Workshops with several machine tools still have people carrying box magazines of small parts between machines and stores. They need a mobile manipulator: a six-axis collaborative arm, with camera and gripper, on a self-driving base. It shares dry indoor aisles with people, carries two magazines, serves machines on both its long sides and charges itself. After a stop or a flat battery, one person must be able to free the wheels or any arm joint.

A full magazine weighs 2.5 kg. Its body is 150 x 97 mm and 200 mm high. It is lifted upright by a top rim, 8 mm deep, which stands out 5 mm at both 97 mm ends.

| Target | Value |
|---|---|
| Yearly volume | 100 |
| Load at the wrist, gripper and camera included | 5 kg |
| Level reach from the shoulder, with that load | at least 800 mm |
| Repeatability at the wrist, base standing | ±0.1 mm |
| Tool interface | ISO 9409-1-50-4-M6 |
| Base, with all that sticks out, without the arm | at most 900 x 700 mm |
| Circle needed to turn round, arm folded | at most 1,000 mm |
| Height at which carried magazines stand | 650 to 850 mm |
| Whole mass | at most 210 kg |
| Travel speed | at least 1 m/s |
| Steepest ramp | 1:12 |
| Running time at a mean 450 W | 4 h |
| Charging docks | 48 V, 30 A, contacts 290 mm above the floor |
| Safety functions | PL d, ISO 13849-1 |

**Design reasoning**

**What the load does to the shoulder**

Magazines are carried upright, so the worst static case is the arm stretched level with 5 kg at the wrist. The gripper hangs beside the flange, so the load's lever is about 1.0 m, or 5.0 kg m. I estimate the links and their drives at another 7.2 kg m. Together that is 12.2 x 9.81 = 120 N m at the shoulder. The elbow sees about 53 N m and the first wrist joint about 16 N m.

**Turning in the aisle**

Two driven wheels steer by their speed difference. At one end of the base, 290 mm from the middle, they would make the far corner sweep a circle of 1,410 mm. In the middle, with a castor at each corner, the circle is 890 mm, or 947 mm with the rear scanner's bracket. I take the middle.

Six wheels do not all touch an uneven floor. At the foot of a 1:12 ramp a middle wheel must drop 290 / 12 / 2 = 12 mm, and a rigid one would hang in the air. Each wheel therefore sits on a 160 mm swing arm, milled from 6061, which lets it drop 27 mm and rise 15 mm. A 495 N spring at mid-arm gives half its force at the tyre; with the unit's own weight that makes 300 N.

On the ramp each wheel pulls about 95 N: half of 187 x 9.81 x (1/12 + 0.02), with 2 % for rolling. The geared servos give 23 N m, or 23 / 0.075 = 307 N, so grip is the limit and not torque. The pull also lifts the swing arm, whose pivot is 55 mm above the floor: 95 x 55 / 160 = 33 N comes off the tyre's 300 N. The floor must offer a friction of 95 / 267 = 0.36, or 0.37 with two full magazines aboard.

**Where the arm stands**

The upper arm sweeps 220 mm round the first axis at the height of the magazines' tops. With the arm in the middle, the 174 mm rack would end 394 mm out. That needs a deck of at least 788 mm and a longer base. I put the arm 240 mm behind the middle and the rack in front, on a 720 mm deck. The price is reach over the front, about 300 mm against 600 mm over the sides, where the machines are.

Battery, arm controller, the arm's plug and deck are stacked. This sets the deck at 740 mm and the magazines' floor at 751 mm.

**Standing without outriggers**

Outriggers would cost time at every stop. Without them the castors carry 187 x 9.81 - 600 = 1,234 N, and when they trail inward they stand 180 mm from the centreline: 1,234 x 0.18 = 222 N m. That is 1.85 times the arm's static moment, and still 1.5 times if the gripper is counted on top of a full 5 kg. With a friction of 0.6 the tyres resist only 2 x 300 x 0.6 x 0.235 = 85 N m about the vertical, so the controller must limit the arm's acceleration. The first axis then needs roughly 0.4 s to reach full speed.

**Six joints from two drives**

A gear with one arc minute of play moves the wrist 0.27 mm at full reach. That rules out ordinary planetary gears, so I use strain wave reducers of 101:1 with frameless motors.

| | First three joints | Last three joints |
|---|---|---|
| Motor | 1.7 N m | 0.45 N m |
| At the joint, 79 % efficiency | 135 N m, 200 peak | 35 N m, 55 peak |
| Worst static need | 120 N m | 16 N m |
| Brake x 101 | 202 N m | 50 N m |

One size throughout fails either way: the small drive cannot hold the shoulder, and the large one makes the wrist 120 mm thick instead of 88 mm. Crossed rollers inside each reducer carry the tilting load. An encoder on the output as well as on the motor sees the reducer's wind-up.

Each drive is a cartridge, built and tested on the bench and bolted to a ring inside its link. Casings are turned from 6061, and rotor shafts from 42CrMo4 with ground bearing seats.

**Links and the joints between them**

At 100 a year, sand casting in A356 suits the five hollow links: one core each, 4 mm walls, and only ends and bracket pads machined. The upper arm's waist is a tube of about 88 mm; at the 200 N m peak it sees about 9 MPa, so stiffness and castability set the wall.

A link slips over the next output flange and is held by eight radial screws, which a straight driver reaches. Seven coiled spring pins carry the torque without play: 200 / (7 x 0.05) = 570 N each. The eighth place stays empty, so a link fits in one position only.

**Hooking the rim**

Friction on smooth boxes is uncertain, so each jaw has a 5 mm lip that goes under the rim. The lips open to 196 mm, which clears the 160 mm rim by 18 mm a side, and close on the body after 23 of their 30 mm. One pinion drives both racks with 40 N each. A self-locking worm keeps the hold when power fails.

The rack's bays are 152 x 99 mm inside. Their walls are 170 mm high, which leaves the rim free, and have lead-ins on top.

**Frames and skins**

Both frames are welded from 30 x 30 x 2 mm S235 tube and plates of 5 to 10 mm. The faces that must match are drilled after welding, and the frames are bolted and dowelled together. Covers are 1.5 mm steel, cut and bent; the skirts are 2 mm because they get kicked. The arm's foot bolts through the 10 mm aluminium deck into a 10 mm steel plate. Even the shoulder's peak of 200 N m pulls on one M8 bolt with only 200 / 0.132 = 1,515 N, against a proof load of 21 kN in class 8.8.

**Power and wires**

The battery holds 48 V x 50 Ah = 2,400 Wh. A stock arm controller runs from 230 V through an inverter; this loses some energy but saves developing a controller.

Power and data for the joints run from board to board through tubes of 14 and 9 mm bore inside the hollow shafts. The camera's Ethernet lead runs outside in a conduit, which slides in three guides. The conduit restricts the joints: the first stays within 120° of its rest position, the fourth and fifth within 90° and the last within 180°. Both long sides remain in reach.

A safety laser scanner looks out through a slot round the front. The two sonars at the rear have no safety rating, and with them alone someone could be run into. A second scanner therefore stands outside, behind the rear apron, as the inverter fills the room inside. Its bracket is bent from 5 mm 5052 and shares four of the apron's threads. Through slots round both rear corners it sees 26.5° past square on each side, or 180 + 2 x 26.5 = 233°. Reversing is held to 0.3 m/s.

Close to the long sides, the front scanner's view ends 118 mm ahead of the middle and the rear one's 283 mm behind it. Between them 118 + 283 = 401 mm stay unseen, and a corner that swings round could hit someone who stands there. After a standstill the safety controller therefore allows a turn, on the spot or in a curve, only once the vehicle has rolled 450 mm straight, which brings that person into view, or after a reset by someone who has looked. A stop of under a second between roll and turn does not count as a standstill if both scanners' fields stay clear. Each front post hides a further strip, 45 mm wide at the side cover and wider beyond; the fields must be shown to catch whoever stands there or is passed during the roll.

**Assembly and service**

The order is chassis, running gear, skirts and end covers, rear scanner, cabinet, battery, side covers, deck, then the arm from the foot outward. Each link gets its screws first, then its pins and a rubber band over both. Caps at the barrels' ends give access to the plugs.

The battery slides out over the near skirt once the side covers are off; its plug and two screws are on the far side. A key switch and a held button open the wheels' brakes or one joint's brake from a separate standby battery.

**Against the brief**

- Load and reach: met by calculation, 5 kg at 915 mm (at least 800) for 120 of 135 N m. Gripper and camera come to about 2.1 kg, so a full magazine makes 4.6 kg, to be weighed. The reducers' life at that load is to be tested.
- Repeatability: to be tested.
- Tool interface: met, four M6 on a 50 mm circle, a 31.5 mm recess and a 6 mm dowel hole.
- Base: met, 866 x 596 mm (at most 900 x 700) over dock contacts, the rear scanner's bracket and screw heads.
- Turning circle: met, 947 mm (at most 1,000) for the base with the rear scanner's bracket, and about 930 mm over the gripper in the arm's rest position.
- Magazine height: met, 751 mm (650 to 850).
- Mass: I budgeted 168 kg; the pieces add up to about 187 kg. That is inside the limit of 210 kg, to be weighed.
- Speed: met, 900°/s on 150 mm wheels is 1.18 m/s (at least 1).
- Ramp: met at 1:12 on a dry floor that gives the 0.6 taken above. An oily one may not give the friction of 0.37.
- Running time: met with a new battery; 1,800 Wh leaves 25 %.
- Dock: met, contacts for 48 V and 30 A at 290 mm, dead when off the dock.
- Freeing wheels and joints: the brakes open, also with the main battery flat. The force that it takes one person, with a hand on the button, to push a joint or the vehicle through its gears is to be tested.
- PL d: to be validated, with the rule for turns after a standstill. The rear scanner's 233° take in the rear and both its corners; both scanners, the safety controller and the wheels' safety encoders are bought to it. The arm controller has no such rating yet and needs one. The arm's contact forces on people aren't shown: they have to be measured to ISO/TS 15066, and its speed set by them.

Weak spots are the 401 mm beside each long side that no scanner sees, the rear scanner, which stands out and can be knocked, the conduit's limits on the joints, and its bends, which tighten to about 40 mm at one end of the fifth joint's range. These stay open. If the rule for turns fails validation, each long side needs its own scanner. The rear scanner needs a guard bar below its field, inside the 1,000 mm circle. The fifth joint's range must shrink, or the conduit's bow grow, until the bends keep the radius that its maker allows in motion.

design.py (build123d, millimetres) builds the pieces and their assembly, and ends with product, the parts list, where each made piece names the folder of its shop programs. Its other words: bodies: what moves as one, the first standing still; joins: how the copies of a body hold; joints: a tree, each at 0 in the pose drawn; stops: copies that meet at the end of a range; couples: gears, screws, belts and cables; rolls: how it runs on the floor; springs: their two ends; cables: drawn only; order: each copy with the way it comes from, and how far; show: about six seconds of the product at work; along: threaded on before the wire is fixed; yearly: how many are made in a year; spec: the ratings, loads, sizes and flows of such a product; drives: what moves each axis; tools: tool points with their payload; tolerances: datums, sizes and fits that matter, by piece. Part 1 of 5:

FILE: design.py
"""Mobile manipulator: a six-axis collaborative arm with camera and gripper, on a cabinet and a two-wheel vehicle."""

import math
from dataclasses import dataclass
from functools import cache

from build123d import *


# ---------------------------------------------------------------- vehicle
VEHICLE_L, VEHICLE_W, VEHICLE_R, VEHICLE_H = 760, 590, 90, 396
SHEET, BEND_R, SKIRT_T, SIDE_EDGE = 1.5, 1.5, 2, 20  # covers; the skirts, which get kicked; the side covers' folded edges
PLATE, CHASSIS_Z = 5, 130  # steel plates, and the underside of the chassis
FLOOR_Z = CHASSIS_Z + PLATE
TOP_T, TOP_EDGE = 8, 5
HOOD_Z = VEHICLE_H - TOP_T
TUBE, TUBE_WALL, TUBE_R = 30, 2, 3  # square tube of both frames
POST_X, POST_Y, RAIL_Y = 250, 255, 150  # where posts and rails stand
PAD_L, PAD_T, TIE_X, TIE_DOWEL_X = 95, 8, 210, 184  # pads on the posts, their M8 bolts and dowels
CORNER_X, CORNER_Y = VEHICLE_L / 2 - VEHICLE_R, VEHICLE_W / 2 - VEHICLE_R
SIDE_X, SEAM = 272, 1  # where the side covers end, and the gap between covers
END_COVER_Z, SLOT_Z, SLOT_H = 160, 195, 12
WINDOW, SLOT_WEB, STRIP_Y = (380, 28), 10, 95  # the scanner's window, the webs at the slot's ends, and the tabs behind the strip under it
GRIP_SLOT = (-156, 340, 12, 84)  # x, z, width, height
SKIRT_Z, SKIRT_KNEE_Z, SKIRT_MID, SKIRT_HALF, SKIRT_SLOPE = 50, 120, -35, 180, 56
STUD_X, STUD_Z = 150, 170  # studs behind the skirts
TAB_W, TAB_H = 30, 50  # welded tabs for skirts and doors
APRON_HALF, APRON_CUT = 195, 22
APRON_SCREWS = [(y, z) for y in (-95, 95) for z in (70, 120)] + [(-165, 102), (165, 102)]
GUARD_D, GUARD_Z, GUARD_R = 168, 52, 6
SCANNER_OUT, BRACKET = 50, (220, 90, 92)  # the rear scanner's middle behind the apron; its bracket's width, and its tongue's width and reach
REAR_WEB, REAR_LEAD_Z, REAR_LEAD_D = 110, 176, 18  # between its slots the rear cover is whole, but for the hole for the scanner's lead
HOOD_FLANGE, HOOD_SCREW_IN = 45, 32  # the end covers' top flanges
END_SCREW_Y = (-150, 0, 150)  # their screws
BOSS_D, BOSS_L, BOSS_Z = 12, VEHICLE_W / 2 - SHEET - POST_Y - TUBE / 2, (225, 360)  # the side covers are screwed to these from outside
BAY_HOLE_X, BAY_HOLE_D = 305, 44  # cable ways between vehicle and cabinet
SERVICE_Y, SERVICE_Z, SERVICE_W, SERVICE_H, SERVICE_DEPTH = 115, 305, 140, 104, 10
SONAR_Y, SONAR_Z = 140, 232
STANDBY_Y, STANDBY_Z, STANDBY_PITCH = 150, 327, 50  # two screws high on the rear cover
STANDBY = (100, 80, 40)  # the brake release's own battery behind them
DOCK_Z, DIODE_Y, DIODE_PITCH = 290, 110, 56  # charging contacts and their diode

# Running gear
WHEEL_D, WHEEL_W, TRACK, AXLE_D, KEY = 150, 45, 470, 20, 6
AXLE_Z = WHEEL_D / 2
CARRIER_Y, CARRIER_T, CARRIER_TOP, CARRIER_HUB = 187, 26, 64, 40  # each wheel leads on a swing arm, so that braking presses it down
GEAR_PILOT, GEAR_PCD = 40, 54
PIVOT_X, PIVOT_Z, PIVOT_D, PIVOT_BOSS = -160, 55, 16, 17
TAIL, TAIL_GAP = 18, 3  # the arm's tail, and its way up to the fork's bridge
FORK, FORK_CHEEK, FORK_SCREWS, BUSH_D, BUSH_L = 56, 14, (18, 14), 20, 15
# The wheel drops 27 and rises 15; the foot and the crest of a 1:12 ramp, the steepest it is rated for, ask 12 each way
# Two springs of 495 N at mid-arm and the wheels' own weight put 300 N on each tyre, and 265 N at the ramp's foot; on the ramp each pulls 95 N
SPRING_X, SPRING_D, SPRING_WIRE, SPRING_COILS, SPRING_FREE = PIVOT_X / 2, 34, 4, 8, 101
SEAT_T, SEAT_H = 3, 8
SPRING_L = CHASSIS_Z - CARRIER_TOP - 2 * SEAT_T
# With the castors trailing inward the vehicle bears 220 N m sideways, 1.5 times the arm's moment at full reach
# The controller keeps the arm's acceleration within that and within the tyres' 85 N m about the vertical, and ramps a stop down before the brakes close
CASTOR_D, CASTOR_W, CASTOR_TRAIL = 80, 32, 25
TYRE_T, MOTOR_CABLE_HOLE, GROMMET_D = 12, (104, 215), 28

# ---------------------------------------------------------------- cabinet and deck
DECK_L, DECK_W, DECK_R, DECK_Z, DECK_T, DECK_EDGE = 720, 570, 75, 740, 10, 3
CABINET_L, CABINET_W, CABINET_R = 713, 563, 71.5
BASE_Z, FRAME_Z = VEHICLE_H + PLATE, DECK_Z - DECK_T
PANEL_Z, PANEL_H = BASE_Z + SEAM, FRAME_Z - BASE_Z - 2 * SEAM
DOOR_HALF, DOOR_EDGE, LOCK_X, LOCK_Z = 164, 10, -127, 445  # a magnet holds the lower corner that has no lock
DISPLAY, GAUGE = (672, 72, 52), (567, 66, 48)  # z, width, height
METER_DEPTH = 14  # of both, and of the touch screen
TOP_RAIL_L, CROSS_X, DECK_SCREW_Y = 600, (30, POST_X), 150  # the frame under the deck
MAGNET_X, MAGNET_D, MAGNET_T = (-215, -130, 130, 215), 20, 10  # catches of doors and covers
FAN, FAN_X, FAN_Z, FAN_PITCH = 80, 60, 650, 71.5  # two fans blow out through the far door
INLET_X, INLET_Z = (-70, 0, 70), 500  # the air comes in below them
ARM_PLATE_L, ARM_PLATE_T = 170, 10  # steel plate under the arm's foot
RACK_PANEL_Z, RACK_PANEL_H, RACK_PANEL_T = 578, 230, 2  # the plates for the electrics
RIVET_NUT_D, RIVET_NUT_L, RIVET_FLANGE = 7, 11, 1  # M5, in the cabinet's posts
DECK_NUT_D, DECK_NUT_HEAD, DECK_NUT_L = 9, 11, 15  # countersunk M6 rivet nuts in the deck rails
CABLE_SLOT, CABLE_SLOT_Z = (240, 24, 11), 92  # length, width, corner; above and below the electrics
DIN_W, DIN_HAT, DIN_H, DIN_T, DIN_L, DIN_GAP = 35, 27, 7.5, 1, 440, 3  # EN 60715 TH 35-7.5 rail, and the gap behind what it carries
TRAY_X, TRAY_L, TRAY_W, TRAY_T = 148, 280, 504, 6
RACK_X, RACK_Y, RACK_L, BAY, RACK_H, RACK_T = 142, 25, 160, 107, 170, 8
CROSS_WALL, END_WALL = (96, 3, 18), (64, 1, 38)  # width, slots in a row, and their width
RACK_LEAD_IN, RACK_LEAD_ANGLE = 2.5, 30  # on the walls' top edges
# A bay takes a magazine of 150 x 97 x 200, whose rim stands 30 above the walls, where the jaws hook it
STOP_AT, CONDUIT_D = (-198, -205), 26
CONDUIT_AT, GLAND_H, GLAND_HOLE = (-30, 200), 26, 28.4  # the conduit rises 290 from J1, and the upper arm sweeps a radius of 220
STOP_PANEL, STOP_ROOM = 4, 52  # the deck is thinned from below to the panel that a 22 mm button clamps
ANTENNA_AT = (-115, 70)  # behind the arm, which passes 75 over it
CONSOLE_AT, CONSOLE_TURN, CONSOLE_W, CONSOLE_D, CONSOLE_TILT = (-203, -118), 18, 92, 66, 35
SCREEN_W, SCREEN_H, SCREEN_OFF, BEZEL_T, CONSOLE_WALL = 62, 56, 9, 3, 3

# ---------------------------------------------------------------- arm
ARM_X = -240
FOOT_D, FOOT_T, FOOT_H, FOOT_PCD = 150, 16, 28, 132
SHOULDER_H, UPPER_ARM, FOREARM, WRIST_OFFSET, WRIST_1, WRIST_2 = 150, 425, 338.5, 170, 151.5, 132.5
J2_Y, J3_Y, J4_Y, J5_SEAM, J6_SEAM = -74, -57, -76, 92, 76  # the seams between the links
SHOULDER_TOP, SHOULDER_CAP_Y, ELBOW_CAP_Y, FOREARM_BACK, WRIST_BACK = 62, -217, -216, 50, 45
POSE = dict(j1=20, j2=-1, j3=93, j4=-2, j5=0, j6=-14)
WALL, GAP = 4, 1  # cast wall, and the running gap at each seam
CAP_RIM, CAP_SEAT, LIP, SEAL_SQUEEZE = 2, 4, 10, 0.5  # a cap lies on its seat, and its rim squeezes the seal by a fifth
# Sections along each link: place, from y, to y, half thickness
UPPER_ARM_ROWS = [(0, -207, -112, 55), (55, -210, -110, 55), (110, -210, -113, 52), (165, -209, -118, 48), (220, -209, -122, 45),
                  (275, -211, -123, 44), (325, -213, -119, 46), (375, -213, -102, 52), (425, -208, -76, 57)]
FOREARM_ROWS = [(0, -40, 41, 55), (55, -39, 43, 52), (110, -37, 43, 46), (170, -36, 43, 42), (230, -36, 43, 40), (285, -39, 43, 40), (338.5, -46, 42, 41)]
SHOULDER_ROWS = [(0, -54, 66, 55), (20, -57, 65, 57), (41, -59, 63, 59), (62, -60, 60, 60)]
WRIST_1_ROWS = [(0, -40, 56, 41), (21, -42, 54, 42), (42, -43, 48, 43), (64, -44, 45, 44), (84, -44, 44, 44)]
WRIST_2_ROWS = [(0, -40, 48, 41), (16, -42, 47, 42), (33, -43, 46, 43), (49.5, -44, 44, 44)]
CLAMP_PITCH, CLAMP_W, CLAMP_FOOT, SHORT_CLAMP, TALL_CLAMP = 40, 14, 5, 21, 44  # the conduit's clamps
TRUMPET_THROAT, TRUMPET_MOUTH, TRUMPET_LAND, TRUMPET_W = 29.5, 35, 10, 22  # three let it slide: their bores clear its ribs and open like trumpets
END_CLAMP_W = 11  # the last holds its end by a gland
FORE_GUIDE_TURN, WRIST_GUIDE_TURN = 30, -50  # two guides point into the bow of slack round J4
RIB_PITCH, RIB_D, RIB_H = 9, 4, 1  # its corrugation, 28 across, left out over the joints
PAD_DEPTH = 17  # their cast pads run this far into the link


@dataclass(frozen=True)
class Cap:
    d: float
    ring: float  # the seal that shows round it
    pcd: float
    opening: float
    scallop: tuple  # circle and diameter of three bays between the screws, through which a finger reaches the board's plugs

    land = property(lambda cap: cap.pcd / 2 + 3)  # how far it lies on the seat


@dataclass(frozen=True)
class Size:
    """One size of joint. z = 0 is the seam; the output points to +z and the drive lies behind it."""
    name: str
    barrel: float
    band: float  # width of the band, and depth of the socket
    flange: float
    seal: tuple  # outside, width
    reducer: tuple  # outside, bolt circle, front, back
    output: tuple  # the reducer's output ring: outside, bore, bolt circle
    bolt: int
    casing: float
    stator: tuple  # outside, bore, stack
    bearing: tuple  # bore, outside, width, inner ring
    shaft_bore: float
    shaft_seal: tuple  # outside, width
    tube: tuple  # outside, bore
    tube_seal: float  # outside
    tube_bearing: tuple  # outside, inner ring
    brake: tuple  # outside, length, bolt circle
    post: tuple  # circle, length
    board: float
    ring: tuple  # of either encoder: outside, bore, circle of its read head
    bus_r: float  # where the bus plugs in, on the board's back
    plug_r: float  # where motor and brake plug in, on its motor side
    phase: float  # the motor's wires
    pin: tuple  # the socket's spring dowels: diameter, length

    flange_back = property(lambda s: -GAP - s.seal[1])
    rim_bore = property(lambda s: s.output[0] + 2)  # in the reducer's rigid rim, which centres it
    seat = property(lambda s: s.reducer[3] - s.bolt - 1)  # the link's ring, on which the casing lies
    ring_back = property(lambda s: s.seat - 3 * s.bolt - 2)
    wall_back = property(lambda s: s.reducer[3] - 3 - s.bearing[2])
    stack = property(lambda s: s.wall_back - 7)
    shield = property(lambda s: s.stack - s.stator[2] - 7)
    shield_back = property(lambda s: s.shield - s.bearing[2] - 4)
    shield_pcd = property(lambda s: (s.casing - 1 + s.stator[0]) / 2)
    brake_back = property(lambda s: s.shield_back - s.brake[1])
    board_z = property(lambda s: s.shield_back - s.post[1])
    shaft_front = property(lambda s: s.cam[0] - TUBE_SEAL_W - 0.5)
    shaft_end = property(lambda s: s.brake_back - 5)
    board_back = property(lambda s: s.board_z - BOARD_T)
    hub_back = property(lambda s: s.board_z + RING_GAP + RING_T)  # of the motor encoder's hub
    tube_end = property(lambda s: s.board_back - RING_GAP - RING_HUB + 1)
    wire_z = property(lambda s: s.board_back - WIRE_H)
    bearing_seat = property(lambda s: s.bearing[1] / 2 + 0.011)
    nose = property(lambda s: s.bearing[0] - 1)  # both ends of the rotor shaft
    flat = property(lambda s: s.nose / 2 - 0.6)
    cam = property(lambda s: (s.flange_back - 3, s.flange_back - 3 - s.band))  # the wave generator's faces
    socket = property(lambda s: s.barrel - 2 * BAND_T)
    floor = property(lambda s: s.band / 2 + 1)  # of the output flange
    tube_nose = property(lambda s: s.tube[0] - 1)  # its thread, DIN 13-3, passes the seal's lip with 0.3 to spare all round
    tube_tip = property(lambda s: s.floor + TUBE_NUT_H + TUBE_TRAVEL + TUBE_PITCH)
    tube_thread = property(lambda s: (s.floor - 4, s.floor))  # through the output flange, after a plain pilot
    tube_run_out = property(lambda s: s.tube_thread[0] - TUBE_TRAVEL)


BAND_T, BAND_UNDER, BOARD_T, WAVE_GAP = 2.5, 1.8, 1.6, 0.6
CORD, CORD_CHAMFER = 1.5, 2.1  # the O-ring in the corner of each socket, squeezed by a fifth
LARGE = Size("Large", barrel=120, band=12, flange=100, seal=(112, 4), reducer=(110, 102, -10, -32), output=(86, 64, 77), bolt=4, casing=92, stator=(80, 48, 20),
             bearing=(25, 37, 7, 28.8), shaft_bore=19.5, shaft_seal=(32, 4), tube=(17, 14), tube_seal=25, tube_bearing=(23, 18.8), brake=(70, 15, 62), post=(79, 28),
             board=88, ring=(34.5, 20, 27), bus_r=23, plug_r=39.5, phase=2, pin=(5, 14))
SMALL = Size("Small", barrel=88, band=10, flange=75, seal=(82, 3), reducer=(80, 74, -8, -25), output=(60, 44, 54), bolt=3, casing=66, stator=(54, 32, 16),
             bearing=(17, 26, 5, 19.9), shaft_bore=12.8, shaft_seal=(23, 3), tube=(12, 9), tube_seal=18, tube_bearing=(18, 13.8), brake=(47, 13, 40), post=(56, 26),
             board=65, ring=(30, 15, 22.5), bus_r=20.5, plug_r=28, phase=1.5, pin=(3, 8))
WIDE_CAP, NARROW_CAP = Cap(69, 77, 56, 48, (25, 36)), Cap(59, 62, 47, 40, (22, 30))
REDUCER_BOLTS, FLANGE_BOLTS, SOCKET_SCREWS, SHIELD_SCREWS = 12, 16, 8, 4
RIM_DEPTH, RIM_PILOT, DIAPHRAGM = 3.5, 2, 0.5  # the casing's pilot enters the reducer's rim, and stays 1.5 clear of the flexing diaphragm
POST_ANGLES, BRAKE_ANGLES, LEAD_ANGLE, MOTOR_SOCKET, BRAKE_SOCKET = (90, 210, 330), (60, 180, 300), 240, 270, 45
TUBE_SOCKET, LINK_SOCKET, CAN_ANGLE, CAN_SPREAD = 210, 330, 90, 14  # the bus's sockets; each lies under a bay of the cap's opening
BUS_SOCKET, BUS_WALL, BUS_PLUG_H, BUS_LATCH = (11, 6, 7), 0.8, 12, (3, 4, 0.5)  # the latches: width, height of their catch, and how far that stands out
BUS_PITCH, BUS_ROWS, BUS_PIN, BUS_PIN_HOLE = 5, 2.8, (1.1, 2.5), 1.7  # two pins to a pole
WIRE, WIRE_H = 2.2, 9.8  # 1.5 mm2, thin-wall PTFE, and the height at which it leaves its plug
WIRE_ANGLES, WIRE_PCD, WIRE_BUSH_L, WIRE_BUSH_GRIP = (150, 270, 30), 4, 3, 0.6  # plus, minus and CAN in the rubber bushes that grip them at both ends of a tube
HOLDER_POST, HOLDER_FOOT, HOLDER_RIB, HOLDER_EYE = 5, (7, 2), (4, 5), 6  # the rear bush's holder: its spacers, its feet, its ribs, and its eye's height over the board
# The encoder rings carry 32 and 31 pole pairs on a steel back, 0.5 over their read heads; such a field dies away within 2 mm, and neither head feels the other ring
RING_T, RING_GAP, RING_HUB = 1.6, 1.4, 3.5
TUBE_SEAL_W, TUBE_BEARING_W, TUBE_PITCH, TUBE_LEAD_IN = 3, 4, 0.5, 15  # the last is the angle of the cone that opens the seal's lip
TUBE_TRAVEL, TUBE_NUT_H = 1, 3  # the thread sets the output ring's gap so far each way; the pieces between ring and read head stray 0.86 at most
SINK, SINK_R, SINK_LEG, SINK_ANGLE = (34, 15, 8), 28, (8.6, 20, 40), 306  # the large drives' heat sink: its plate and where that lies, its leg and where that stands
GAP_PAD, GAP_PAD_SQUEEZE = 1, 0.2

# ---------------------------------------------------------------- tool
TOOL_L = WRIST_2 - J6_SEAM
TOOL_RIM, TOOL_PCD, TOOL_RECESS, TOOL_DOWEL = 63, 50, 31.5, 6  # ISO 9409-1-50-4-M6
TOOL_ROOM, TOOL_FLOOR, TOOL_POST_Y, TOOL_POST, TOOL_BOARD_D = 64, 40, 22, 6, 56  # room for the tool board
PORT_Z, PORT_ANGLES, PORT_SOCKET_R = 24, (150, 180, 210), 19
TOOL_BUS, TOOL_CAN = Pos(4, -12.5, BOARD_T), (-7.5, -3)  # where the bus ends on the tool board
ADAPTER_T, GRIPPER_AT, CAMERA_AT = 8, (44, -100), (-98, -20)
BEAM_L, BEAM_W, BEAM_T = 244, 70, 6
BODY_L, BODY_W, BODY_H, BODY_SCREWS = 110, 66, 38.2, (45, 12)
JAW_X, JAW_T, JAW_W, JAW_H, JAW_LIP, JAW_LIP_T, STROKE = 103, 8, 66, 55, 5, 3, 30
MODULE, TEETH, RACK_BAR = 1, 20, 8  # the jaws' rack and pinion
PITCH_R = MODULE * TEETH / 2
RACK_MID = PITCH_R - MODULE + RACK_BAR / 2
GEAR_Z, GUIDE_Y, GUIDE_Z, GUIDE_D, GUIDE_L = -36, -26, -38, 8, 90  # below the adapter
RACK_TAIL, RACK_GAPS = 11, range(-3, 13)
SERVO, SERVO_OFF, HORN_PCD, SERVO_PLAY = (58, 28.5, 34), 10, 10, 0.1  # the gripper's servo, which the body's pocket centres between the racks
LEAD_X, BODY_DOWEL = -29, 4  # where its lead comes down, and two dowels between adapter and body
CAMERA, CAMERA_H, CAMERA_PITCH = 44, 52, 28

# ---------------------------------------------------------------- fits and threads
PRESS, BEARING_PRESS, SLIDE, GLUE = 0.04, 0.012, 0.1, 0.06  # all on the diameter
PITCH = {2.5: 0.45, 3: 0.5, 4: 0.7, 5: 0.8, 6: 1, 8: 1.25, 12: 1.75}
CLEAR = {2.5: 2.9, 3: 3.4, 4: 4.5, 5: 5.5, 6: 6.6, 8: 9, 12: 13}
UP, DOWN = (Align.CENTER, Align.CENTER, Align.MIN), (Align.CENTER, Align.CENTER, Align.MAX)
CUT = Mode.SUBTRACT
FLIP = Rot(180, 0, 0)
TO_X, FROM_X, TO_Y, FROM_Y = Rot(0, 90, 0), Rot(0, -90, 0), Rot(-90, 0, 0), Rot(90, 0, 0)  # z turned to +x, -x, +y, -y


# ---------------------------------------------------------------- patterns and features
def corners(x, y, z=0):
    return [Pos(a * x, b * y, z) for a in (-1, 1) for b in (-1, 1)]


def around(pcd, angles, z=0):
    return [Rot(0, 0, a) * Pos(pcd / 2, 0, z) for a in angles]


def spaced(count, first=0):
    return [first + k * 360 / count for k in range(count)]


def within(frames, places):
    return [frame * place for frame in frames for place in places]


def flat(places):
    return [Pos(p.position.X, p.position.Y) for p in places]


def half_section(points):
    """A turned outline through (r, z); a third number rounds that corner, or chamfers it if negative."""
    with BuildSketch(Plane.XZ) as section:
        Polygon(*[p[:2] for p in points], align=None)
        for r, z, size in (p for p in points if len(p) > 2):
            corner = section.vertices().sort_by_distance((r, z, 0))[0]
            fillet(corner, size) if size > 0 else chamfer(corner, -size)
    return section.sketch


def sleeve(outside, bore, z0, z1, edge=0):
    ends = (-edge,) if edge else ()
    return [(bore / 2, z0), (outside / 2, z0, *ends), (outside / 2, z1, *ends), (bore / 2, z1)]


def turned(points):
    with BuildPart() as part:
        revolve(half_section(points), Axis.Z)
    return part.part


def bore(d, depth):
    Cylinder(d / 2, depth, align=DOWN, mode=CUT)


def holes(places, d):
    with Locations(*flat(places)):
        Circle(d / 2, mode=CUT)


def tapped(d, depth):
    """A blind thread, drilled two pitches deeper."""
    bore(d, depth)
    bore(d - PITCH[d], depth + 2 * PITCH[d])


def countersunk(d, depth):
    """For an ISO 10642 head, whose top lies at the location."""
    add(turned([(0, 1), (1.12 * d + 1, 1), (CLEAR[d] / 2, CLEAR[d] / 2 - 1.12 * d), (CLEAR[d] / 2, -depth), (0, -depth)]), mode=CUT)


def female(d, places, depth):
    return [dict(male=False, d=d, pitch=PITCH[d], **{"from": point(p), "to": point(p, 0, 0, -depth)}) for p in places]


def male(d, pitch, z0, z1):
    return [dict(male=True, d=d, pitch=pitch, **{"from": [0, 0, z0], "to": [0, 0, z1]})]


def point(frame, x=0, y=0, z=0):
    return [round(v, 4) for v in (frame * Pos(x, y, z)).position]


def way(frame, x=0, y=0, z=1):
    return [round(v, 6) for v in (frame * Pos(x, y, z)).position - frame.position]


# ---------------------------------------------------------------- where the links stand
FOOT = Pos(ARM_X, 0, DECK_Z)
TURNTABLE = FOOT * Rot(0, 0, POSE["j1"]) * Pos(0, 0, SHOULDER_H)
SHOULDER = TURNTABLE * Plane((0, 0, 0), (0, -1, 0), (1, 0, 0)).location
UPPER = TURNTABLE * Rot(0, POSE["j2"] - 90, 0)
FORE = UPPER * Pos(UPPER_ARM, 0, 0) * Rot(0, POSE["j3"], 0)
WRIST = FORE * Pos(FOREARM, -WRIST_OFFSET, 0) * Rot(0, POSE["j4"], 0)
FIRST_WRIST = WRIST * Plane((0, 0, 0), (0, 1, 0), (0, 0, -1)).location
HAND = WRIST * Pos(WRIST_1, 0, 0) * Rot(POSE["j5"], 0, 0)
SECOND_WRIST = HAND * Plane((0, 0, 0), (-1, 0, 0), (0, -1, 0)).location
TOOL = HAND * Pos(0, 0, -WRIST_2) * Rot(0, 0, POSE["j6"])
GRIPPER = TOOL * Pos(*GRIPPER_AT, -ADAPTER_T)


@dataclass(frozen=True)
class Link:
    """A casting that lies in its XY plane: barrels along Y, joined by a loft along X."""
    rows: list
    drives: list  # size, frame, length behind the seam, cap
    socket: tuple  # size, frame, and if it has a barrel of its own its length and cap
    pad: Location  # for a conduit clamp
    blend: float = 0  # between loft and barrels


SHOULDER_LINK = Link(SHOULDER_ROWS, [(LARGE, Pos(0, SHOULDER_H - FOOT_H, 0) * TO_Y, SHOULDER_H - FOOT_H + SHOULDER_TOP, NARROW_CAP)],
                     (LARGE, Pos(-J2_Y, 0, 0) * FROM_X), None)
UPPER_LINK = Link(UPPER_ARM_ROWS, [(LARGE, Pos(0, J2_Y, 0) * TO_Y, J2_Y - SHOULDER_CAP_Y, WIDE_CAP), (LARGE, Pos(UPPER_ARM, J3_Y, 0) * TO_Y, J3_Y - ELBOW_CAP_Y, WIDE_CAP)],
                  None, Pos(262, -167, 48) * Rot(0, 0, 90), 12)
FORE_LINK = Link(FOREARM_ROWS, [(SMALL, Pos(FOREARM, J4_Y, 0) * FROM_Y, FOREARM_BACK - J4_Y, NARROW_CAP)],
                 (LARGE, Pos(0, J3_Y, 0) * TO_Y, FOREARM_BACK - J3_Y, NARROW_CAP), Pos(145, 3, 47) * Rot(0, 0, 90 + FORE_GUIDE_TURN), 12)
FIRST_WRIST_LINK = Link(WRIST_1_ROWS, [(SMALL, Pos(0, J5_SEAM, 0) * TO_Y, J5_SEAM + WRIST_BACK, NARROW_CAP)],
                        (SMALL, Pos(WRIST_OFFSET + J4_Y, 0, 0) * FROM_X), Pos(0, 48, -47) * FLIP, 12)
SECOND_WRIST_LINK = Link(WRIST_2_ROWS, [(SMALL, Pos(0, J6_SEAM, 0) * TO_Y, J6_SEAM + WRIST_BACK, NARROW_CAP)],
                         (SMALL, Pos(WRIST_1 - J5_SEAM, 0, 0) * FROM_X), Pos(0, 41, 47), 5)
FOOT_SOCKET, TOOL_SOCKET = Pos(0, 0, FOOT_H) * FLIP, Pos(0, 0, TOOL_L) * FLIP

# Each joint's frame twice: on the link that houses the drive, and on the link that its output is bolted to
LARGE_DRIVES = [SHOULDER * SHOULDER_LINK.drives[0][1], *(UPPER * drive[1] for drive in UPPER_LINK.drives)]
SMALL_DRIVES = [FORE * FORE_LINK.drives[0][1], FIRST_WRIST * FIRST_WRIST_LINK.drives[0][1], SECOND_WRIST * SECOND_WRIST_LINK.drives[0][1]]
LARGE_OUTPUTS = [FOOT * FOOT_SOCKET, SHOULDER * SHOULDER_LINK.socket[1], FORE * FORE_LINK.socket[1]]
SMALL_OUTPUTS = [FIRST_WRIST * FIRST_WRIST_LINK.socket[1], SECOND_WRIST * SECOND_WRIST_LINK.socket[1], TOOL * TOOL_SOCKET]


def cap_places(link):
    """The middle of each barrel's closed end, z pointing out, with its cap."""
    ends = [(frame * Pos(0, 0, -length) * FLIP, cap) for size, frame, length, cap in link.drives]
    if link.socket and len(link.socket) > 2:
        ends.append((link.socket[1] * Pos(0, 0, link.socket[2]), link.socket[3]))
    return ends


WIDE_CAPS = [UPPER * place for place, cap in cap_places(UPPER_LINK)]
NARROW_CAPS = [frame * place for frame, link in ((SHOULDER, SHOULDER_LINK), (FORE, FORE_LINK), (FIRST_WRIST, FIRST_WRIST_LINK), (SECOND_WRIST, SECOND_WRIST_LINK))
               for place, cap in cap_places(link)]
SHORT_CLAMPS, TALL_CLAMPS, END_CLAMPS = [UPPER * UPPER_LINK.pad, FORE * FORE_LINK.pad], [FIRST_WRIST * FIRST_WRIST_LINK.pad], [SECOND_WRIST * SECOND_WRIST_LINK.pad]
# Each clamp's ring, with z along the conduit toward the tool
SHORT_RING, TALL_RING, END_RING = Pos(0, 0, SHORT_CLAMP) * FROM_Y, Pos(0, 0, TALL_CLAMP) * Rot(0, 0, WRIST_GUIDE_TURN) * FROM_Y, Pos(0, 0, SHORT_CLAMP) * TO_Y
CONDUIT_END = END_CLAMPS[0] * END_RING * Pos(0, 0, END_CLAMP_W / 2)
GLANDS = [Pos(*CONDUIT_AT, DECK_Z), CONDUIT_END * Pos(0, 0, -END_CLAMP_W) * FLIP]
CLAMP_SCREWS = [Pos(x, 0, 0) for x in (-CLAMP_PITCH / 2, CLAMP_PITCH / 2)]


def cap_screws(cap, z):
    return around(cap.pcd, spaced(3, 90), z)


def reducer_screws(s, z):
    return around(s.reducer[1], spaced(REDUCER_BOLTS, 180 / REDUCER_BOLTS), z)


def flange_screws(s, z):
    return around(s.output[2], spaced(FLANGE_BOLTS), z)


def radial_screws(s, d):
    return [p * TO_X for p in around(d, spaced(SOCKET_SCREWS, 180 / FLANGE_BOLTS), s.band / 2)]


def radial_pins(s, d):
    """Between the screws; one place stays empty, so that a link goes on in one position only. They carry the torque and the tilting moment; the screws keep the link on."""
    return [p * TO_X for p in around(d, spaced(SOCKET_SCREWS, 3 * 180 / FLANGE_BOLTS)[:-1], s.band / 2)]


def scallops(cap):
    return around(cap.scallop[0], [-a for a in POST_ANGLES])


def bus_sockets(s):
    """On the board, in its own frame: the wires of the first plug leave inward to the tube, and those of the second outward to the link."""
    return [around(2 * s.bus_r, [-angle], BOARD_T)[0] * Rot(0, 0, turn) for angle, turn in ((TUBE_SOCKET, 90), (LINK_SOCKET, -90))]


def hub_screw(s, r):
    return Pos(r, 0, s.brake_back - 3) * TO_X


def sink_screws(z):
    return [Rot(0, 0, SINK_ANGLE) * Pos(SINK_LEG[2], y, z) * FLIP for y in (-5, 5)]


def shield_screws(s, z):
    return [p * FLIP for p in around(s.shield_pcd, spaced(SHIELD_SCREWS, 15), z)]


def brake_screws(s, z):
    return [p * FLIP for p in around(s.brake[2], BRAKE_ANGLES, z)]


def posts(s, z):
    return [p * FLIP for p in around(s.post[0], POST_ANGLES, z)]


def dowel_place(s, z):
    return around(s.reducer[1], [180], z)


# ================================================================ the arm's castings
def limb(rows, wall=0, clear=()):
    """A loft through elliptic sections; with a wall, the room inside it. clear: (x0, x1, y0, y1), the limits of that room near a barrel."""
    with BuildPart() as part:
        for x, y0, y1, half in rows:
            y0, y1, half = y0 + wall, y1 - wall, half - wall
            for x0, x1, low, high in clear:
                if x0 <= x <= x1:
                    y0, y1, half = max(y0, low), min(y1, high), half * math.sqrt((min(y1, high) - max(y0, low)) / (y1 - y0))
            with BuildSketch(Plane.YZ.offset(x)):
                with Locations(((y0 + y1) / 2, 0)):
                    add(Face(Wire(Edge.make_circle(1).transform_geometry(Matrix([[(y1 - y0) / 2, 0, 0, 0], [0, half, 0, 0], [0, 0, 1, 0], [0, 0, 0, 1]])))))
        loft()
    return part.part


def barrel_end(s, cap, end, sign):
    """Outside and inside of a barrel's closed end, which lies at z = end and faces sign."""
    edge = (s.barrel - cap.ring) / 2 - 0.5
    return [(s.barrel / 2, end, edge), (0, end)], [(s.barrel / 2 - WALL, end - sign * LIP, edge - LIP + WALL + 2), (0, end - sign * LIP)]


def clear_of_rings(link):
    limits = []
    for s, frame, length, cap in link.drives:
        x, ring, lip = frame.position.X, point(frame, 0, 0, s.ring_back - 1)[1], point(frame, 0, 0, LIP + 1 - length)[1]
        limits.append((x - s.barrel / 2, x + s.barrel / 2, min(ring, lip), max(ring, lip)))
    return limits


def skin(link):
    """The link's outside as one solid."""
    with BuildPart() as part:
        add(limb(link.rows))
        for s, frame, length, cap in link.drives:
            with Locations(frame):
                add(turned([(0, -GAP), (s.barrel / 2, -GAP), *barrel_end(s, cap, -length, -1)[0]]))
        if link.socket:
            s, frame, *barrel = link.socket
            back = barrel_end(s, barrel[1], barrel[0], 1)[0] if barrel else [(s.socket / 2, s.band + 1), (0, s.band + 1)]
            with Locations(frame):
                add(turned([(0, 0), (s.socket / 2, 0), *([(s.socket / 2, s.band), (s.barrel / 2, s.band)] if barrel else []), *back]))
        if link.blend:
            of = lambda *kinds: [edge for face in part.faces() if face.geom_type in kinds for edge in face.edges()]
            barrels = of(GeomType.CYLINDER, GeomType.TORUS)
            fillet([edge for edge in of(GeomType.BSPLINE) if any(edge.is_same(other) for other in barrels) and edge.bounding_box().size.X > 1], link.blend)
        if link.pad:
            with BuildSketch(Plane(link.pad)):
                SlotOverall(CLAMP_PITCH + CLAMP_W, CLAMP_W)
            extrude(amount=-PAD_DEPTH, taper=-4)
    return part.part


def room(link, stock=0):
    """What the sand core leaves hollow; stock is left on the bores for machining."""
    with BuildPart() as part:
        own_barrel = link.socket and len(link.socket) > 2
        rows = link.rows
        if link.socket and not own_barrel:  # a branch narrows to the socket's shoulder
            throat = link.socket[0].flange / 2 - WALL
            rows = [*rows[:-1], (rows[-1][0] - 3, -throat - WALL, throat + WALL, throat + WALL)]
        add(limb(rows, WALL, clear_of_rings(link) + ([(0, 60, -1000, FOREARM_BACK - LIP - 1)] if own_barrel else [])))
        for s, frame, length, cap in link.drives:
            wide, ring = s.reducer[0] / 2 + 0.3 - stock, s.casing / 2 - stock
            with Locations(frame):
                add(turned([(0, 0), (wide, 0), (wide, s.seat + stock), (ring, s.seat + stock), (ring, s.ring_back), (s.barrel / 2 - WALL, s.ring_back, 2),
                            *barrel_end(s, cap, -length, -1)[1]]))
                with Locations((0, 0, 1 - length + LIP)):
                    Cylinder(cap.opening / 2, LIP + 2, align=DOWN)
        if link.socket:
            s, frame, *barrel = link.socket
            throat = s.flange / 2 - WALL
            back = [(throat, s.band + WALL), (s.barrel / 2 - WALL, s.band + WALL, 2), *barrel_end(s, barrel[1], barrel[0], 1)[1]] if barrel else [(throat - 1, s.band + 6), (0, s.band + 6)]
            with Locations(frame):
                add(turned([(0, -1), (throat - (0 if barrel else 1), -1), *back]))
                if barrel:
                    with Locations((0, 0, barrel[0] - LIP - 1)):
                        Cylinder(barrel[1].opening / 2, LIP + 2, align=UP)
    return part.part


def socket_holes(s):
    with Locations(*radial_screws(s, s.socket - 0.6)):
        countersunk(s.bolt, (s.socket - s.flange) / 2 + 1)
    with Locations(*radial_pins(s, s.socket)):
        bore(s.pin[0], (s.socket - s.flange) / 2 + 1)


def casting(link):
    with BuildPart() as part:
        add(skin(link))
        add(room(link), mode=CUT)
        for s, frame, length, cap in link.drives:
            with Locations(frame):
                add(turned([(0, 0), (s.seal[0] / 2 + 0.5 + GAP, 0), (s.seal[0] / 2, -GAP - 0.5), (s.seal[0] / 2, s.flange_back), (0, s.flange_back)]), mode=CUT)
                with Locations(*reducer_screws(s, s.seat)):
                    bore(s.bolt, s.seat - s.ring_back + 0.5)
                with Locations(*dowel_place(s, s.seat)):
                    bore(2.98, 5)
        for place, cap in cap_places(link):
            with Locations(place):
                bore(cap.ring, CAP_SEAT)
                with Locations(*scallops(cap)):
                    bore(cap.scallop[1], LIP + 0.5)
                with Locations(*cap_screws(cap, -CAP_SEAT)):
                    bore(3, LIP - CAP_SEAT + 1)
        if link.socket:
            s, frame = link.socket[:2]
            with Locations(frame):
                add(turned([(0, -1), (s.flange / 2 + 1.5, -1), (s.flange / 2, 0.5), (s.flange / 2, s.band), (0, s.band)]), mode=CUT)
                socket_holes(s)
        if link.pad:
            with Locations(link.pad), Locations(*CLAMP_SCREWS):
                tapped(4, 6)
    return part.part


def make_shoulder():
    return casting(SHOULDER_LINK)


def make_upper_arm():
    return casting(UPPER_LINK)


def make_forearm():
    return casting(FORE_LINK)


def make_wrist_1():
    return casting(FIRST_WRIST_LINK)


def make_wrist_2():
    return casting(SECOND_WRIST_LINK)


# ================================================================ the arm's turned pieces
FOOT_BOLTS = around(FOOT_PCD, spaced(4, 45))
FOOT_DOWELS = around(FOOT_PCD, (90, 270))
FOOT_GRIP, FOOT_HOLE, FOOT_COUNTERBORE = 7.5, 40, 14
FOOT_SECTION = [(FOOT_HOLE / 2, 0), (FOOT_D / 2, 0, -0.5), (FOOT_D / 2, FOOT_T, 2), (LARGE.socket / 2, FOOT_T), (LARGE.socket / 2, FOOT_H, -0.3), (LARGE.flange / 2, FOOT_H, -0.5),
                (LARGE.flange / 2, FOOT_H - LARGE.band), (LARGE.flange / 2 - WALL, FOOT_H - LARGE.band), (LARGE.flange / 2 - WALL, 8), (FOOT_HOLE / 2, 8, -1)]


def make_foot():
    with BuildPart() as part:
        revolve(half_section(FOOT_SECTION), Axis.Z)
        with Locations((0, 0, FOOT_T)), Locations(*FOOT_BOLTS):
            bore(CLEAR[8], FOOT_T)
            bore(FOOT_COUNTERBORE, FOOT_T - FOOT_GRIP)
        with Locations(*FOOT_DOWELS), Locations(FLIP):
            bore(6.03, 9)
        with Locations(FOOT_SOCKET):
            socket_holes(LARGE)
    return part.part


def cap_section(cap):
    return [(0, -CAP_SEAT - 1), (cap.opening / 2 - 1, -CAP_SEAT - 1, -0.5), (cap.opening / 2 - 1, -CAP_SEAT), (cap.land, -CAP_SEAT), (cap.land, -CAP_RIM),
            (cap.d / 2, -CAP_RIM), (cap.d / 2, 0, -0.5), (0, 0)]


def make_cap(cap):
    with BuildPart() as part:
        revolve(half_section(cap_section(cap)), Axis.Z)
        with Locations(*cap_screws(cap, 0)):
            countersunk(3, CAP_SEAT)
    return part.part


def make_cap_seal(cap):
    """An L-section ring: its foot lies under the cap's rim, its collar fills the gap round it."""
    with BuildPart() as part:
        foot, collar, r = cap.land + 0.5, round(0.98 * cap.d, 1) / 2, cap.ring / 2 - 0.5  # drawn as moulded; stretched onto the cap, it presses on the seat's wall
        revolve(half_section([(foot, -CAP_SEAT), (r, -CAP_SEAT), (r, 0), (collar, 0), (collar, SEAL_SQUEEZE - CAP_RIM), (foot, SEAL_SQUEEZE - CAP_RIM)]), Axis.Z)
    return part.part


def make_band(s):
    hole = s.socket - BAND_UNDER  # drawn as cut; stretched on, it lies flush with the barrel
    with BuildPart() as part:
        revolve(half_section(sleeve(hole + 2 * BAND_T, hole, 0, s.band)), Axis.Z)
    return part.part


def make_o_ring(s):
    with BuildPart() as part:
        Torus((s.flange - CORD) / 2, CORD / 2)
    return part.part


def output_flange_section(s):
    pilot, seat, thread, floor = s.output[1] / 2 - 0.01, s.tube[0] / 2 + 0.01, s.tube_nose / 2, s.floor
    return [(seat, s.flange_back - 2, -0.4), (pilot, s.flange_back - 2, -0.4), (pilot, s.flange_back), (s.flange / 2 - SLIDE / 2, s.flange_back, -0.8),
            (s.flange / 2 - SLIDE / 2, s.band, -CORD_CHAMFER), (s.output[1] / 2 - 1, s.band, -0.5), (s.output[1] / 2 - 1, floor), (thread, floor),
            (thread, s.tube_thread[0]), (seat, s.tube_thread[0])]


def make_output_flange(s):
    with BuildPart() as part:
        revolve(half_section(output_flange_section(s)), Axis.Z)
        with Locations(*flange_screws(s, s.band)):
            bore(CLEAR[s.bolt], s.band - s.flange_back)
            bore(1.5 * s.bolt + 2, s.band - 1)
        with Locations(*radial_screws(s, s.flange)):
            tapped(s.bolt, 2.5 * s.bolt + 0.5)
        with Locations(*radial_pins(s, s.flange)):  # each takes a whole dowel, which is driven in to free the link
            bore(s.pin[0], s.pin[1] + 0.5)
    return part.part


def cable_tube_section(s):
    """Ground for its seal and bearing, which a polished cone leads on. Its nose screws through the output flange without a stop, and a nut locks it."""
    r, hole, nose, neck = s.tube[0] / 2 - 0.005, s.tube[1] / 2, s.tube_nose / 2, s.tube_run_out - TUBE_PITCH
    cone = (r - nose) / math.tan(math.radians(TUBE_LEAD_IN))
    return [(hole, s.tube_end), (r, s.tube_end, -0.3), (r, neck - cone), (nose, neck), (nose, s.tube_tip, -0.3), (hole, s.tube_tip)]


def make_cable_tube(s):
    with BuildPart() as part:
        revolve(half_section(cable_tube_section(s)), Axis.Z)
    return part.part


def motor_casing_section(s):
    """It centres and carries the reducer by its rigid rim alone, on anaerobic sealant; diaphragm and cup flex freely."""
    back, r, lip, stator, end = s.reducer[3], s.casing / 2, s.bearing[0] / 2 + 1, s.stator[0] / 2 + GLUE / 2, s.shield - 2
    seal, front, pilot, step = s.shaft_seal[0] / 2, back - 0.5 + s.shaft_seal[1], s.rim_bore / 2 - 0.01, back + RIM_PILOT
    return [(seal, front, -0.3), (seal + 3, front, -0.3), (seal + 3, step), (pilot, step, -0.3), (pilot, back), (s.reducer[0] / 2, back, -0.3), (s.reducer[0] / 2, s.seat, -0.5),
            (r - SLIDE / 2, s.seat), (r - SLIDE / 2, s.seat - 8), (r - 0.5, s.seat - 9), (r - 0.5, end, -0.3), (stator, end, -0.3), (stator, s.stack), (stator - 2, s.stack),
            (stator - 2, s.wall_back), (s.bearing_seat, s.wall_back, -0.4), (s.bearing_seat, back - 3 + WAVE_GAP), (lip, back - 3 + WAVE_GAP), (lip, back - 1), (seal, back - 1)]


def make_motor_casing(s):
    with BuildPart() as part:
        revolve(half_section(motor_casing_section(s)), Axis.Z)
        with Locations(*reducer_screws(s, s.reducer[3])):
            bore(CLEAR[s.bolt], s.reducer[3] - s.seat)
        with Locations(*dowel_place(s, s.reducer[3])):
            bore(3.03, s.reducer[3] - s.seat)
        with Locations(*shield_screws(s, s.shield - 2)):
            tapped(3, 8)
    return part.part


def end_shield_section(s):
    lip, floor, spigot = s.bearing[1] / 2 - 1.5, s.shield - 1 - s.bearing[2], s.stator[0] / 2 + 0.01
    return [(s.bearing_seat, s.shield, -0.4), (spigot, s.shield, -0.4), (spigot, s.shield - 2), (s.casing / 2 - 0.5, s.shield - 2), (s.casing / 2 - 0.5, s.shield_back, -0.5),
            (lip, s.shield_back), (lip, floor), (s.bearing_seat, floor)]


def lead_hole(s):
    """Radius and diameter of the hole that the motor's leads pass, in a sleeve."""
    d = 3 * s.phase + 1.7
    return s.stator[0] / 2 - d / 2 - 0.3, d


def lead_place(s, z):
    return around(2 * lead_hole(s)[0], [LEAD_ANGLE], z)


def make_end_shield(s):
    with BuildPart() as part:
        revolve(half_section(end_shield_section(s)), Axis.Z)
        thick = s.shield - s.shield_back
        with Locations(*shield_screws(s, s.shield_back)):
            bore(CLEAR[3], thick - 2)
        with Locations(*brake_screws(s, s.shield_back)):
            bore(3, thick)
        with Locations(*posts(s, s.shield_back)):
            bore(3, thick)
        with Locations(*lead_place(s, s.shield)):
            bore(lead_hole(s)[1], thick)
        if s is LARGE:
            with Locations(*sink_screws(s.shield_back)):
                tapped(3, 6.5)
    return part.part


def rotor_shaft_section(s):
    hole, nose, seat, rotor, end = s.shaft_bore / 2, (s.nose - GLUE) / 2, (s.bearing[0] + BEARING_PRESS) / 2, s.bearing[0] / 2 + 1, s.shaft_end
    rear = s.shield - 1
    return [(hole, s.shaft_front), (nose, s.shaft_front, -0.4), (nose, s.cam[1]), (seat, s.cam[1], -0.2), (seat, s.wall_back), (rotor, s.wall_back), (rotor, s.stack + 3), (rotor + 2, s.stack + 3),
            (rotor + 2, s.stack), (rotor, s.stack), (rotor, rear), (seat, rear), (seat, s.shield_back - 1, -0.2), (nose, s.shield_back - 1), (nose, end, -0.4), (hole, end)]


def make_rotor_shaft(s):
    with BuildPart() as part:
        revolve(half_section(rotor_shaft_section(s)), Axis.Z)
        with Locations((s.flat + 5, 0, s.cam[1])):  # flats drive the wave generator, the brake and the encoder
            Box(10, 20, 30, align=UP, mode=CUT)
        with Locations((s.flat + 5, 0, s.shield_back - 1)):
            Box(10, 20, 30, align=DOWN, mode=CUT)
    return part.part


def encoder_hub_section(s):
    """It seats on the rotor shaft's end, and holds the cable tube's bearing and the motor's encoder ring."""
    r, nose, web, bearing, ring = s.ring[0] / 2 + 1, s.nose / 2 - 0.01, s.ring[1] / 2, (s.tube_bearing[0] + 0.02) / 2, (s.ring[0] + GLUE) / 2
    front, seat, back = s.brake_back - 0.5, s.hub_back + TUBE_BEARING_W, s.hub_back - RING_T / 2
    return [(nose, front, -0.3), (r, front, -0.3), (r, back), (ring, back), (ring, s.hub_back), (bearing, s.hub_back, -0.3), (bearing, seat), (web, seat), (web, s.shaft_end), (nose, s.shaft_end)]


def make_encoder_hub(s):
    with BuildPart() as part:
        revolve(half_section(encoder_hub_section(s)), Axis.Z)
        with Locations(hub_screw(s, s.ring[0] / 2 + 1)):
            bore(3, (s.ring[0] - s.nose) / 2 + 2)
    return part.part


SINK_TOP = LARGE.board_z + GAP_PAD - GAP_PAD_SQUEEZE
SINK_MIDDLE = Pos(0, -SINK_R, SINK_TOP)
SINK_GRIP, SINK_CORNER = 20, 3.5  # of its screws, and the radius of its corners


def make_heat_sink():
    """Its plate lies against the board behind the bridge, and its leg takes the heat past the brake to the end shield."""
    thick, wide, r = SINK_LEG
    leg = Rot(0, 0, SINK_ANGLE) * Pos(r, 0)
    with BuildPart() as part:
        with BuildSketch(Plane.XY.offset(SINK_TOP)) as plate:
            with Locations(*flat([SINK_MIDDLE])):
                Rectangle(*SINK[:2])
            with Locations(leg):
                Rectangle(thick, wide)
            Polygon((SINK[0] / 2, SINK[1] / 2 - SINK_R), *[tuple((leg * Pos(x, y)).position)[:2] for x, y in ((-thick / 2, -wide / 2), (-thick / 2, wide / 2))], align=None)
            fillet(plate.vertices(), SINK_CORNER)
        extrude(amount=SINK[2])
        with BuildSketch(Plane.XY.offset(SINK_TOP)):
            with Locations(leg):
                RectangleRounded(thick, wide, SINK_CORNER)
        extrude(amount=LARGE.shield_back - SINK_TOP)
        with Locations(*sink_screws(SINK_TOP)):
            bore(CLEAR[3], LARGE.shield_back - SINK_TOP)
            bore(6.2, LARGE.shield_back - SINK_GRIP - SINK_TOP)
    return part.part


def bus_pins():
    return corners(BUS_PITCH / 2, BUS_ROWS / 2)


def make_drive_board(s):
    with BuildPart() as part:
        with BuildSketch():
            Circle(s.board / 2)
            Circle(s.tube[0] / 2 + 0.5, mode=CUT)
            with Locations(*around(s.post[0], [-a for a in POST_ANGLES])):
                Circle(1.6, mode=CUT)
            holes(within(bus_sockets(s), bus_pins()), BUS_PIN_HOLE)
        extrude(amount=BOARD_T)
    return part.part


def make_wire_holder(s):
    """A bridge over the output encoder. Its eye holds the wires on the axis, so that they twist in the tube and not at their plugs."""
    r, under, (rib, height), (foot, foot_t) = s.post[0] / 2, s.board_back - HOLDER_POST, HOLDER_RIB, HOLDER_FOOT
    with BuildPart() as part:
        with BuildSketch(Plane.XY.offset(under)):
            with BuildLine(mode=Mode.PRIVATE):
                bow = CenterArc((0, 0), r, POST_ANGLES[1], POST_ANGLES[2] - POST_ANGLES[1])
            SlotArc(bow, rib)
            Rectangle(rib, 2 * r)
            Circle(s.tube[1] / 2 + rib)
            with Locations(*flat(posts(s, 0))):
                Circle(foot / 2)
            holes(posts(s, 0), CLEAR[3])
            Circle(s.tube[1] / 2, mode=CUT)
        extrude(amount=-height)
        with Locations((0, 0, under)):
            bore(s.ring[0] + 3, HOLDER_EYE - HOLDER_POST)
        with Locations(*around(s.post[0], POST_ANGLES, under - foot_t)):
            bore(foot + 3, height)
    return part.part


TOOL_SECTION = [(0, -TOOL_FLOOR + TOOL_L), (TOOL_ROOM / 2, TOOL_L - TOOL_FLOOR), (TOOL_ROOM / 2, TOOL_L - SMALL.band), (SMALL.flange / 2, TOOL_L - SMALL.band), (SMALL.flange / 2, TOOL_L, -0.5),
                (SMALL.socket / 2, TOOL_L, -0.3), (SMALL.socket / 2, TOOL_L - 14), (38, TOOL_L - 18), (38, 7, -2), (TOOL_RIM / 2, 7), (TOOL_RIM / 2, 0, -0.5),
                (TOOL_RECESS / 2, 0, -0.5), (TOOL_RECESS / 2, 6), (0, 6)]

TOOL_BOLTS = around(TOOL_PCD, spaced(4, 45))
TOOL_PIN = Pos(TOOL_PCD / 2, 0, 0)
TOOL_POSTS = [Pos(0, y, TOOL_L - TOOL_FLOOR) for y in (-TOOL_POST_Y, TOOL_POST_Y)]
TOOL_PORTS = [p * TO_X for p in around(76, PORT_ANGLES, TOOL_L - PORT_Z)]


def make_tool_flange():
    with BuildPart() as part:
        revolve(half_section(TOOL_SECTION), Axis.Z)
        with Locations(*TOOL_BOLTS), Locations(FLIP):
            tapped(6, 10)
        with Locations(TOOL_PIN * FLIP):
            bore(TOOL_DOWEL + 0.01, 7)
        with Locations(*TOOL_POSTS):
            tapped(3, 7)
        with Locations(*TOOL_PORTS):
            bore(8, 8)
        with Locations(TOOL_SOCKET):
            socket_holes(SMALL)
    return part.part


def make_tool_board():
    with BuildPart() as part:
        with BuildSketch():
            Circle(TOOL_BOARD_D / 2)
            with Locations((0, -TOOL_POST_Y), (0, TOOL_POST_Y)):
                Circle(1.6, mode=CUT)
            holes(within([TOOL_BUS], bus_pins()), BUS_PIN_HOLE)
        extrude(amount=BOARD_T)
    return part.part


def conduit_clamp(ring, width, outside, inside):
    """A ring on a stem; outside and inside are its half sections from one face to the other."""
    solid = lambda line: turned([(0, line[0][1]), *line, (0, line[-1][1])])
    body, passage = solid(outside), solid(inside)
    with BuildPart() as part:
        with BuildSketch():
            SlotOverall(CLAMP_PITCH + CLAMP_W - 2, width)
        extrude(amount=CLAMP_FOOT)
        with BuildSketch():
            SlotOverall(20, width - 1)
        extrude(amount=ring.position.Z)
        with Locations(ring):
            add(body)
            add(passage, mode=CUT)
        with Locations((0, 0, CLAMP_FOOT)), Locations(*CLAMP_SCREWS):
            bore(CLEAR[4], CLAMP_FOOT)
            Cylinder(4, 2 * ring.position.Z, align=UP, mode=CUT)  # the screw heads' way in
    return part.part


def make_conduit_guide(ring):
    waisted = lambda throat, mouth: [(mouth / 2, -TRUMPET_W / 2), (throat / 2, -TRUMPET_LAND / 2, 15), (throat / 2, TRUMPET_LAND / 2, 15), (mouth / 2, TRUMPET_W / 2)]
    return conduit_clamp(ring, CLAMP_W, waisted(TRUMPET_THROAT + 6, TRUMPET_MOUTH + 4), waisted(TRUMPET_THROAT, TRUMPET_MOUTH))


def make_end_clamp():
    straight = lambda d: [(d / 2, -END_CLAMP_W / 2), (d / 2, END_CLAMP_W / 2)]
    return conduit_clamp(END_RING, END_CLAMP_W, straight(GLAND_HOLE + 9), straight(GLAND_HOLE))


# ================================================================ what the joints buy
def keyed_hub(s, points):
    """A ring whose bore has the rotor shaft's flat."""
    with BuildPart() as part:
        revolve(half_section(points), Axis.Z)
        heights = [z for r, z, *_ in points if r == s.nose / 2]
        with BuildSketch(Plane.XY.offset(min(heights))):
            Circle(s.nose / 2 + 0.5)
            split(bisect_by=Plane.YZ.offset(s.flat + GLUE / 2))
        extrude(amount=max(heights) - min(heights))
    return part.part


def make_flexspline(s):
    """The reducer's fixed part: the hat-shaped flexspline, bolted to the outer ring of the crossed roller bearing."""
    outside, pcd, front, back = s.reducer
    cup, race, mid, brim = s.output[1] / 2 - 0.2, s.output[0] / 2 + 0.2, (front + back) / 2 + 1.5, back + RIM_DEPTH
    with BuildPart() as part:
        revolve(half_section([(cup - 0.8, brim), (s.rim_bore / 2, brim), (s.rim_bore / 2, back, -0.3), (outside / 2, back, -0.3), (outside / 2, front, -0.5), (race, front), (race, mid + 2.3), (race + 2.3, mid),
                              (race, mid - 2.3), (race, brim + DIAPHRAGM), (cup, brim + DIAPHRAGM), (cup, s.cam[0]), (cup - 0.8, s.cam[0])]), Axis.Z)
        with Locations(*reducer_screws(s, front)):
            bore(CLEAR[s.bolt], front - back)
        with Locations(*dowel_place(s, back)), Locations(FLIP):
            bore(3.03, 6)
    return part.part


def make_circular_spline(s):
    """The reducer's output: the toothed ring, which is the inner ring of the crossed roller bearing too."""
    r, hole, back, mid = s.output[0] / 2, s.output[1] / 2, s.reducer[3] + RIM_DEPTH + DIAPHRAGM + 1, sum(s.reducer[2:]) / 2 + 1.5
    with BuildPart() as part:
        revolve(half_section([(hole, back), (r, back), (r, mid - 2.3), (r + 2.3, mid), (r, mid + 2.3), (r, s.flange_back, -0.4), (hole, s.flange_back, -0.3)]), Axis.Z)
        with Locations(*flange_screws(s, s.flange_back)):
            bore(s.bolt, 3 * s.bolt + 1)
    return part.part


def make_wave_generator(s):
    r, (front, back) = s.output[1] / 2 - 1.2, s.cam
    return keyed_hub(s, [(s.tube_seal / 2, front, -0.3), (r, front, -0.5), (r, back + 2, -0.5), (s.nose / 2 + 4, back + 2), (s.nose / 2 + 4, back), (s.nose / 2, back),
                         (s.nose / 2, front - TUBE_SEAL_W), (s.tube_seal / 2, front - TUBE_SEAL_W)])


def make_stator(s):
    r, hole, front, back = s.stator[0] / 2, s.stator[1] / 2, s.stack, s.stack - s.stator[2]
    with BuildPart() as part:
        revolve(half_section([(hole, front), (hole + 1, front), (hole + 1, front + 5, 2), (r - 3, front + 5, 2), (r - 3, front), (r, front), (r, back), (r - 3, back),
                              (r - 3, back - 4, 2), (hole + 1, back - 4, 2), (hole + 1, back), (hole, back)]), Axis.Z)
    return part.part


def make_magnet_rotor(s):
    return turned(sleeve(s.stator[1] - 1.2, s.bearing[0] + 2 + GLUE, s.stack - s.stator[2], s.stack, 0.4))


def make_inner_ring(s):
    return turned(sleeve(s.bearing[3], s.bearing[0], 0, s.bearing[2]))


def make_outer_ring(s):
    return turned(sleeve(s.bearing[1], s.bearing[3] + 0.5, 0, s.bearing[2], 0.3))


def bearings(s):
    return [Pos(0, 0, s.wall_back), Pos(0, 0, s.shield - 1 - s.bearing[2])]


def make_wave_washer(s):
    back = s.wall_back + s.bearing[2]  # drawn as the room that its waves fill
    return turned(sleeve(s.bearing[1] - 0.4, s.bearing[1] - 5, back, back + WAVE_GAP))
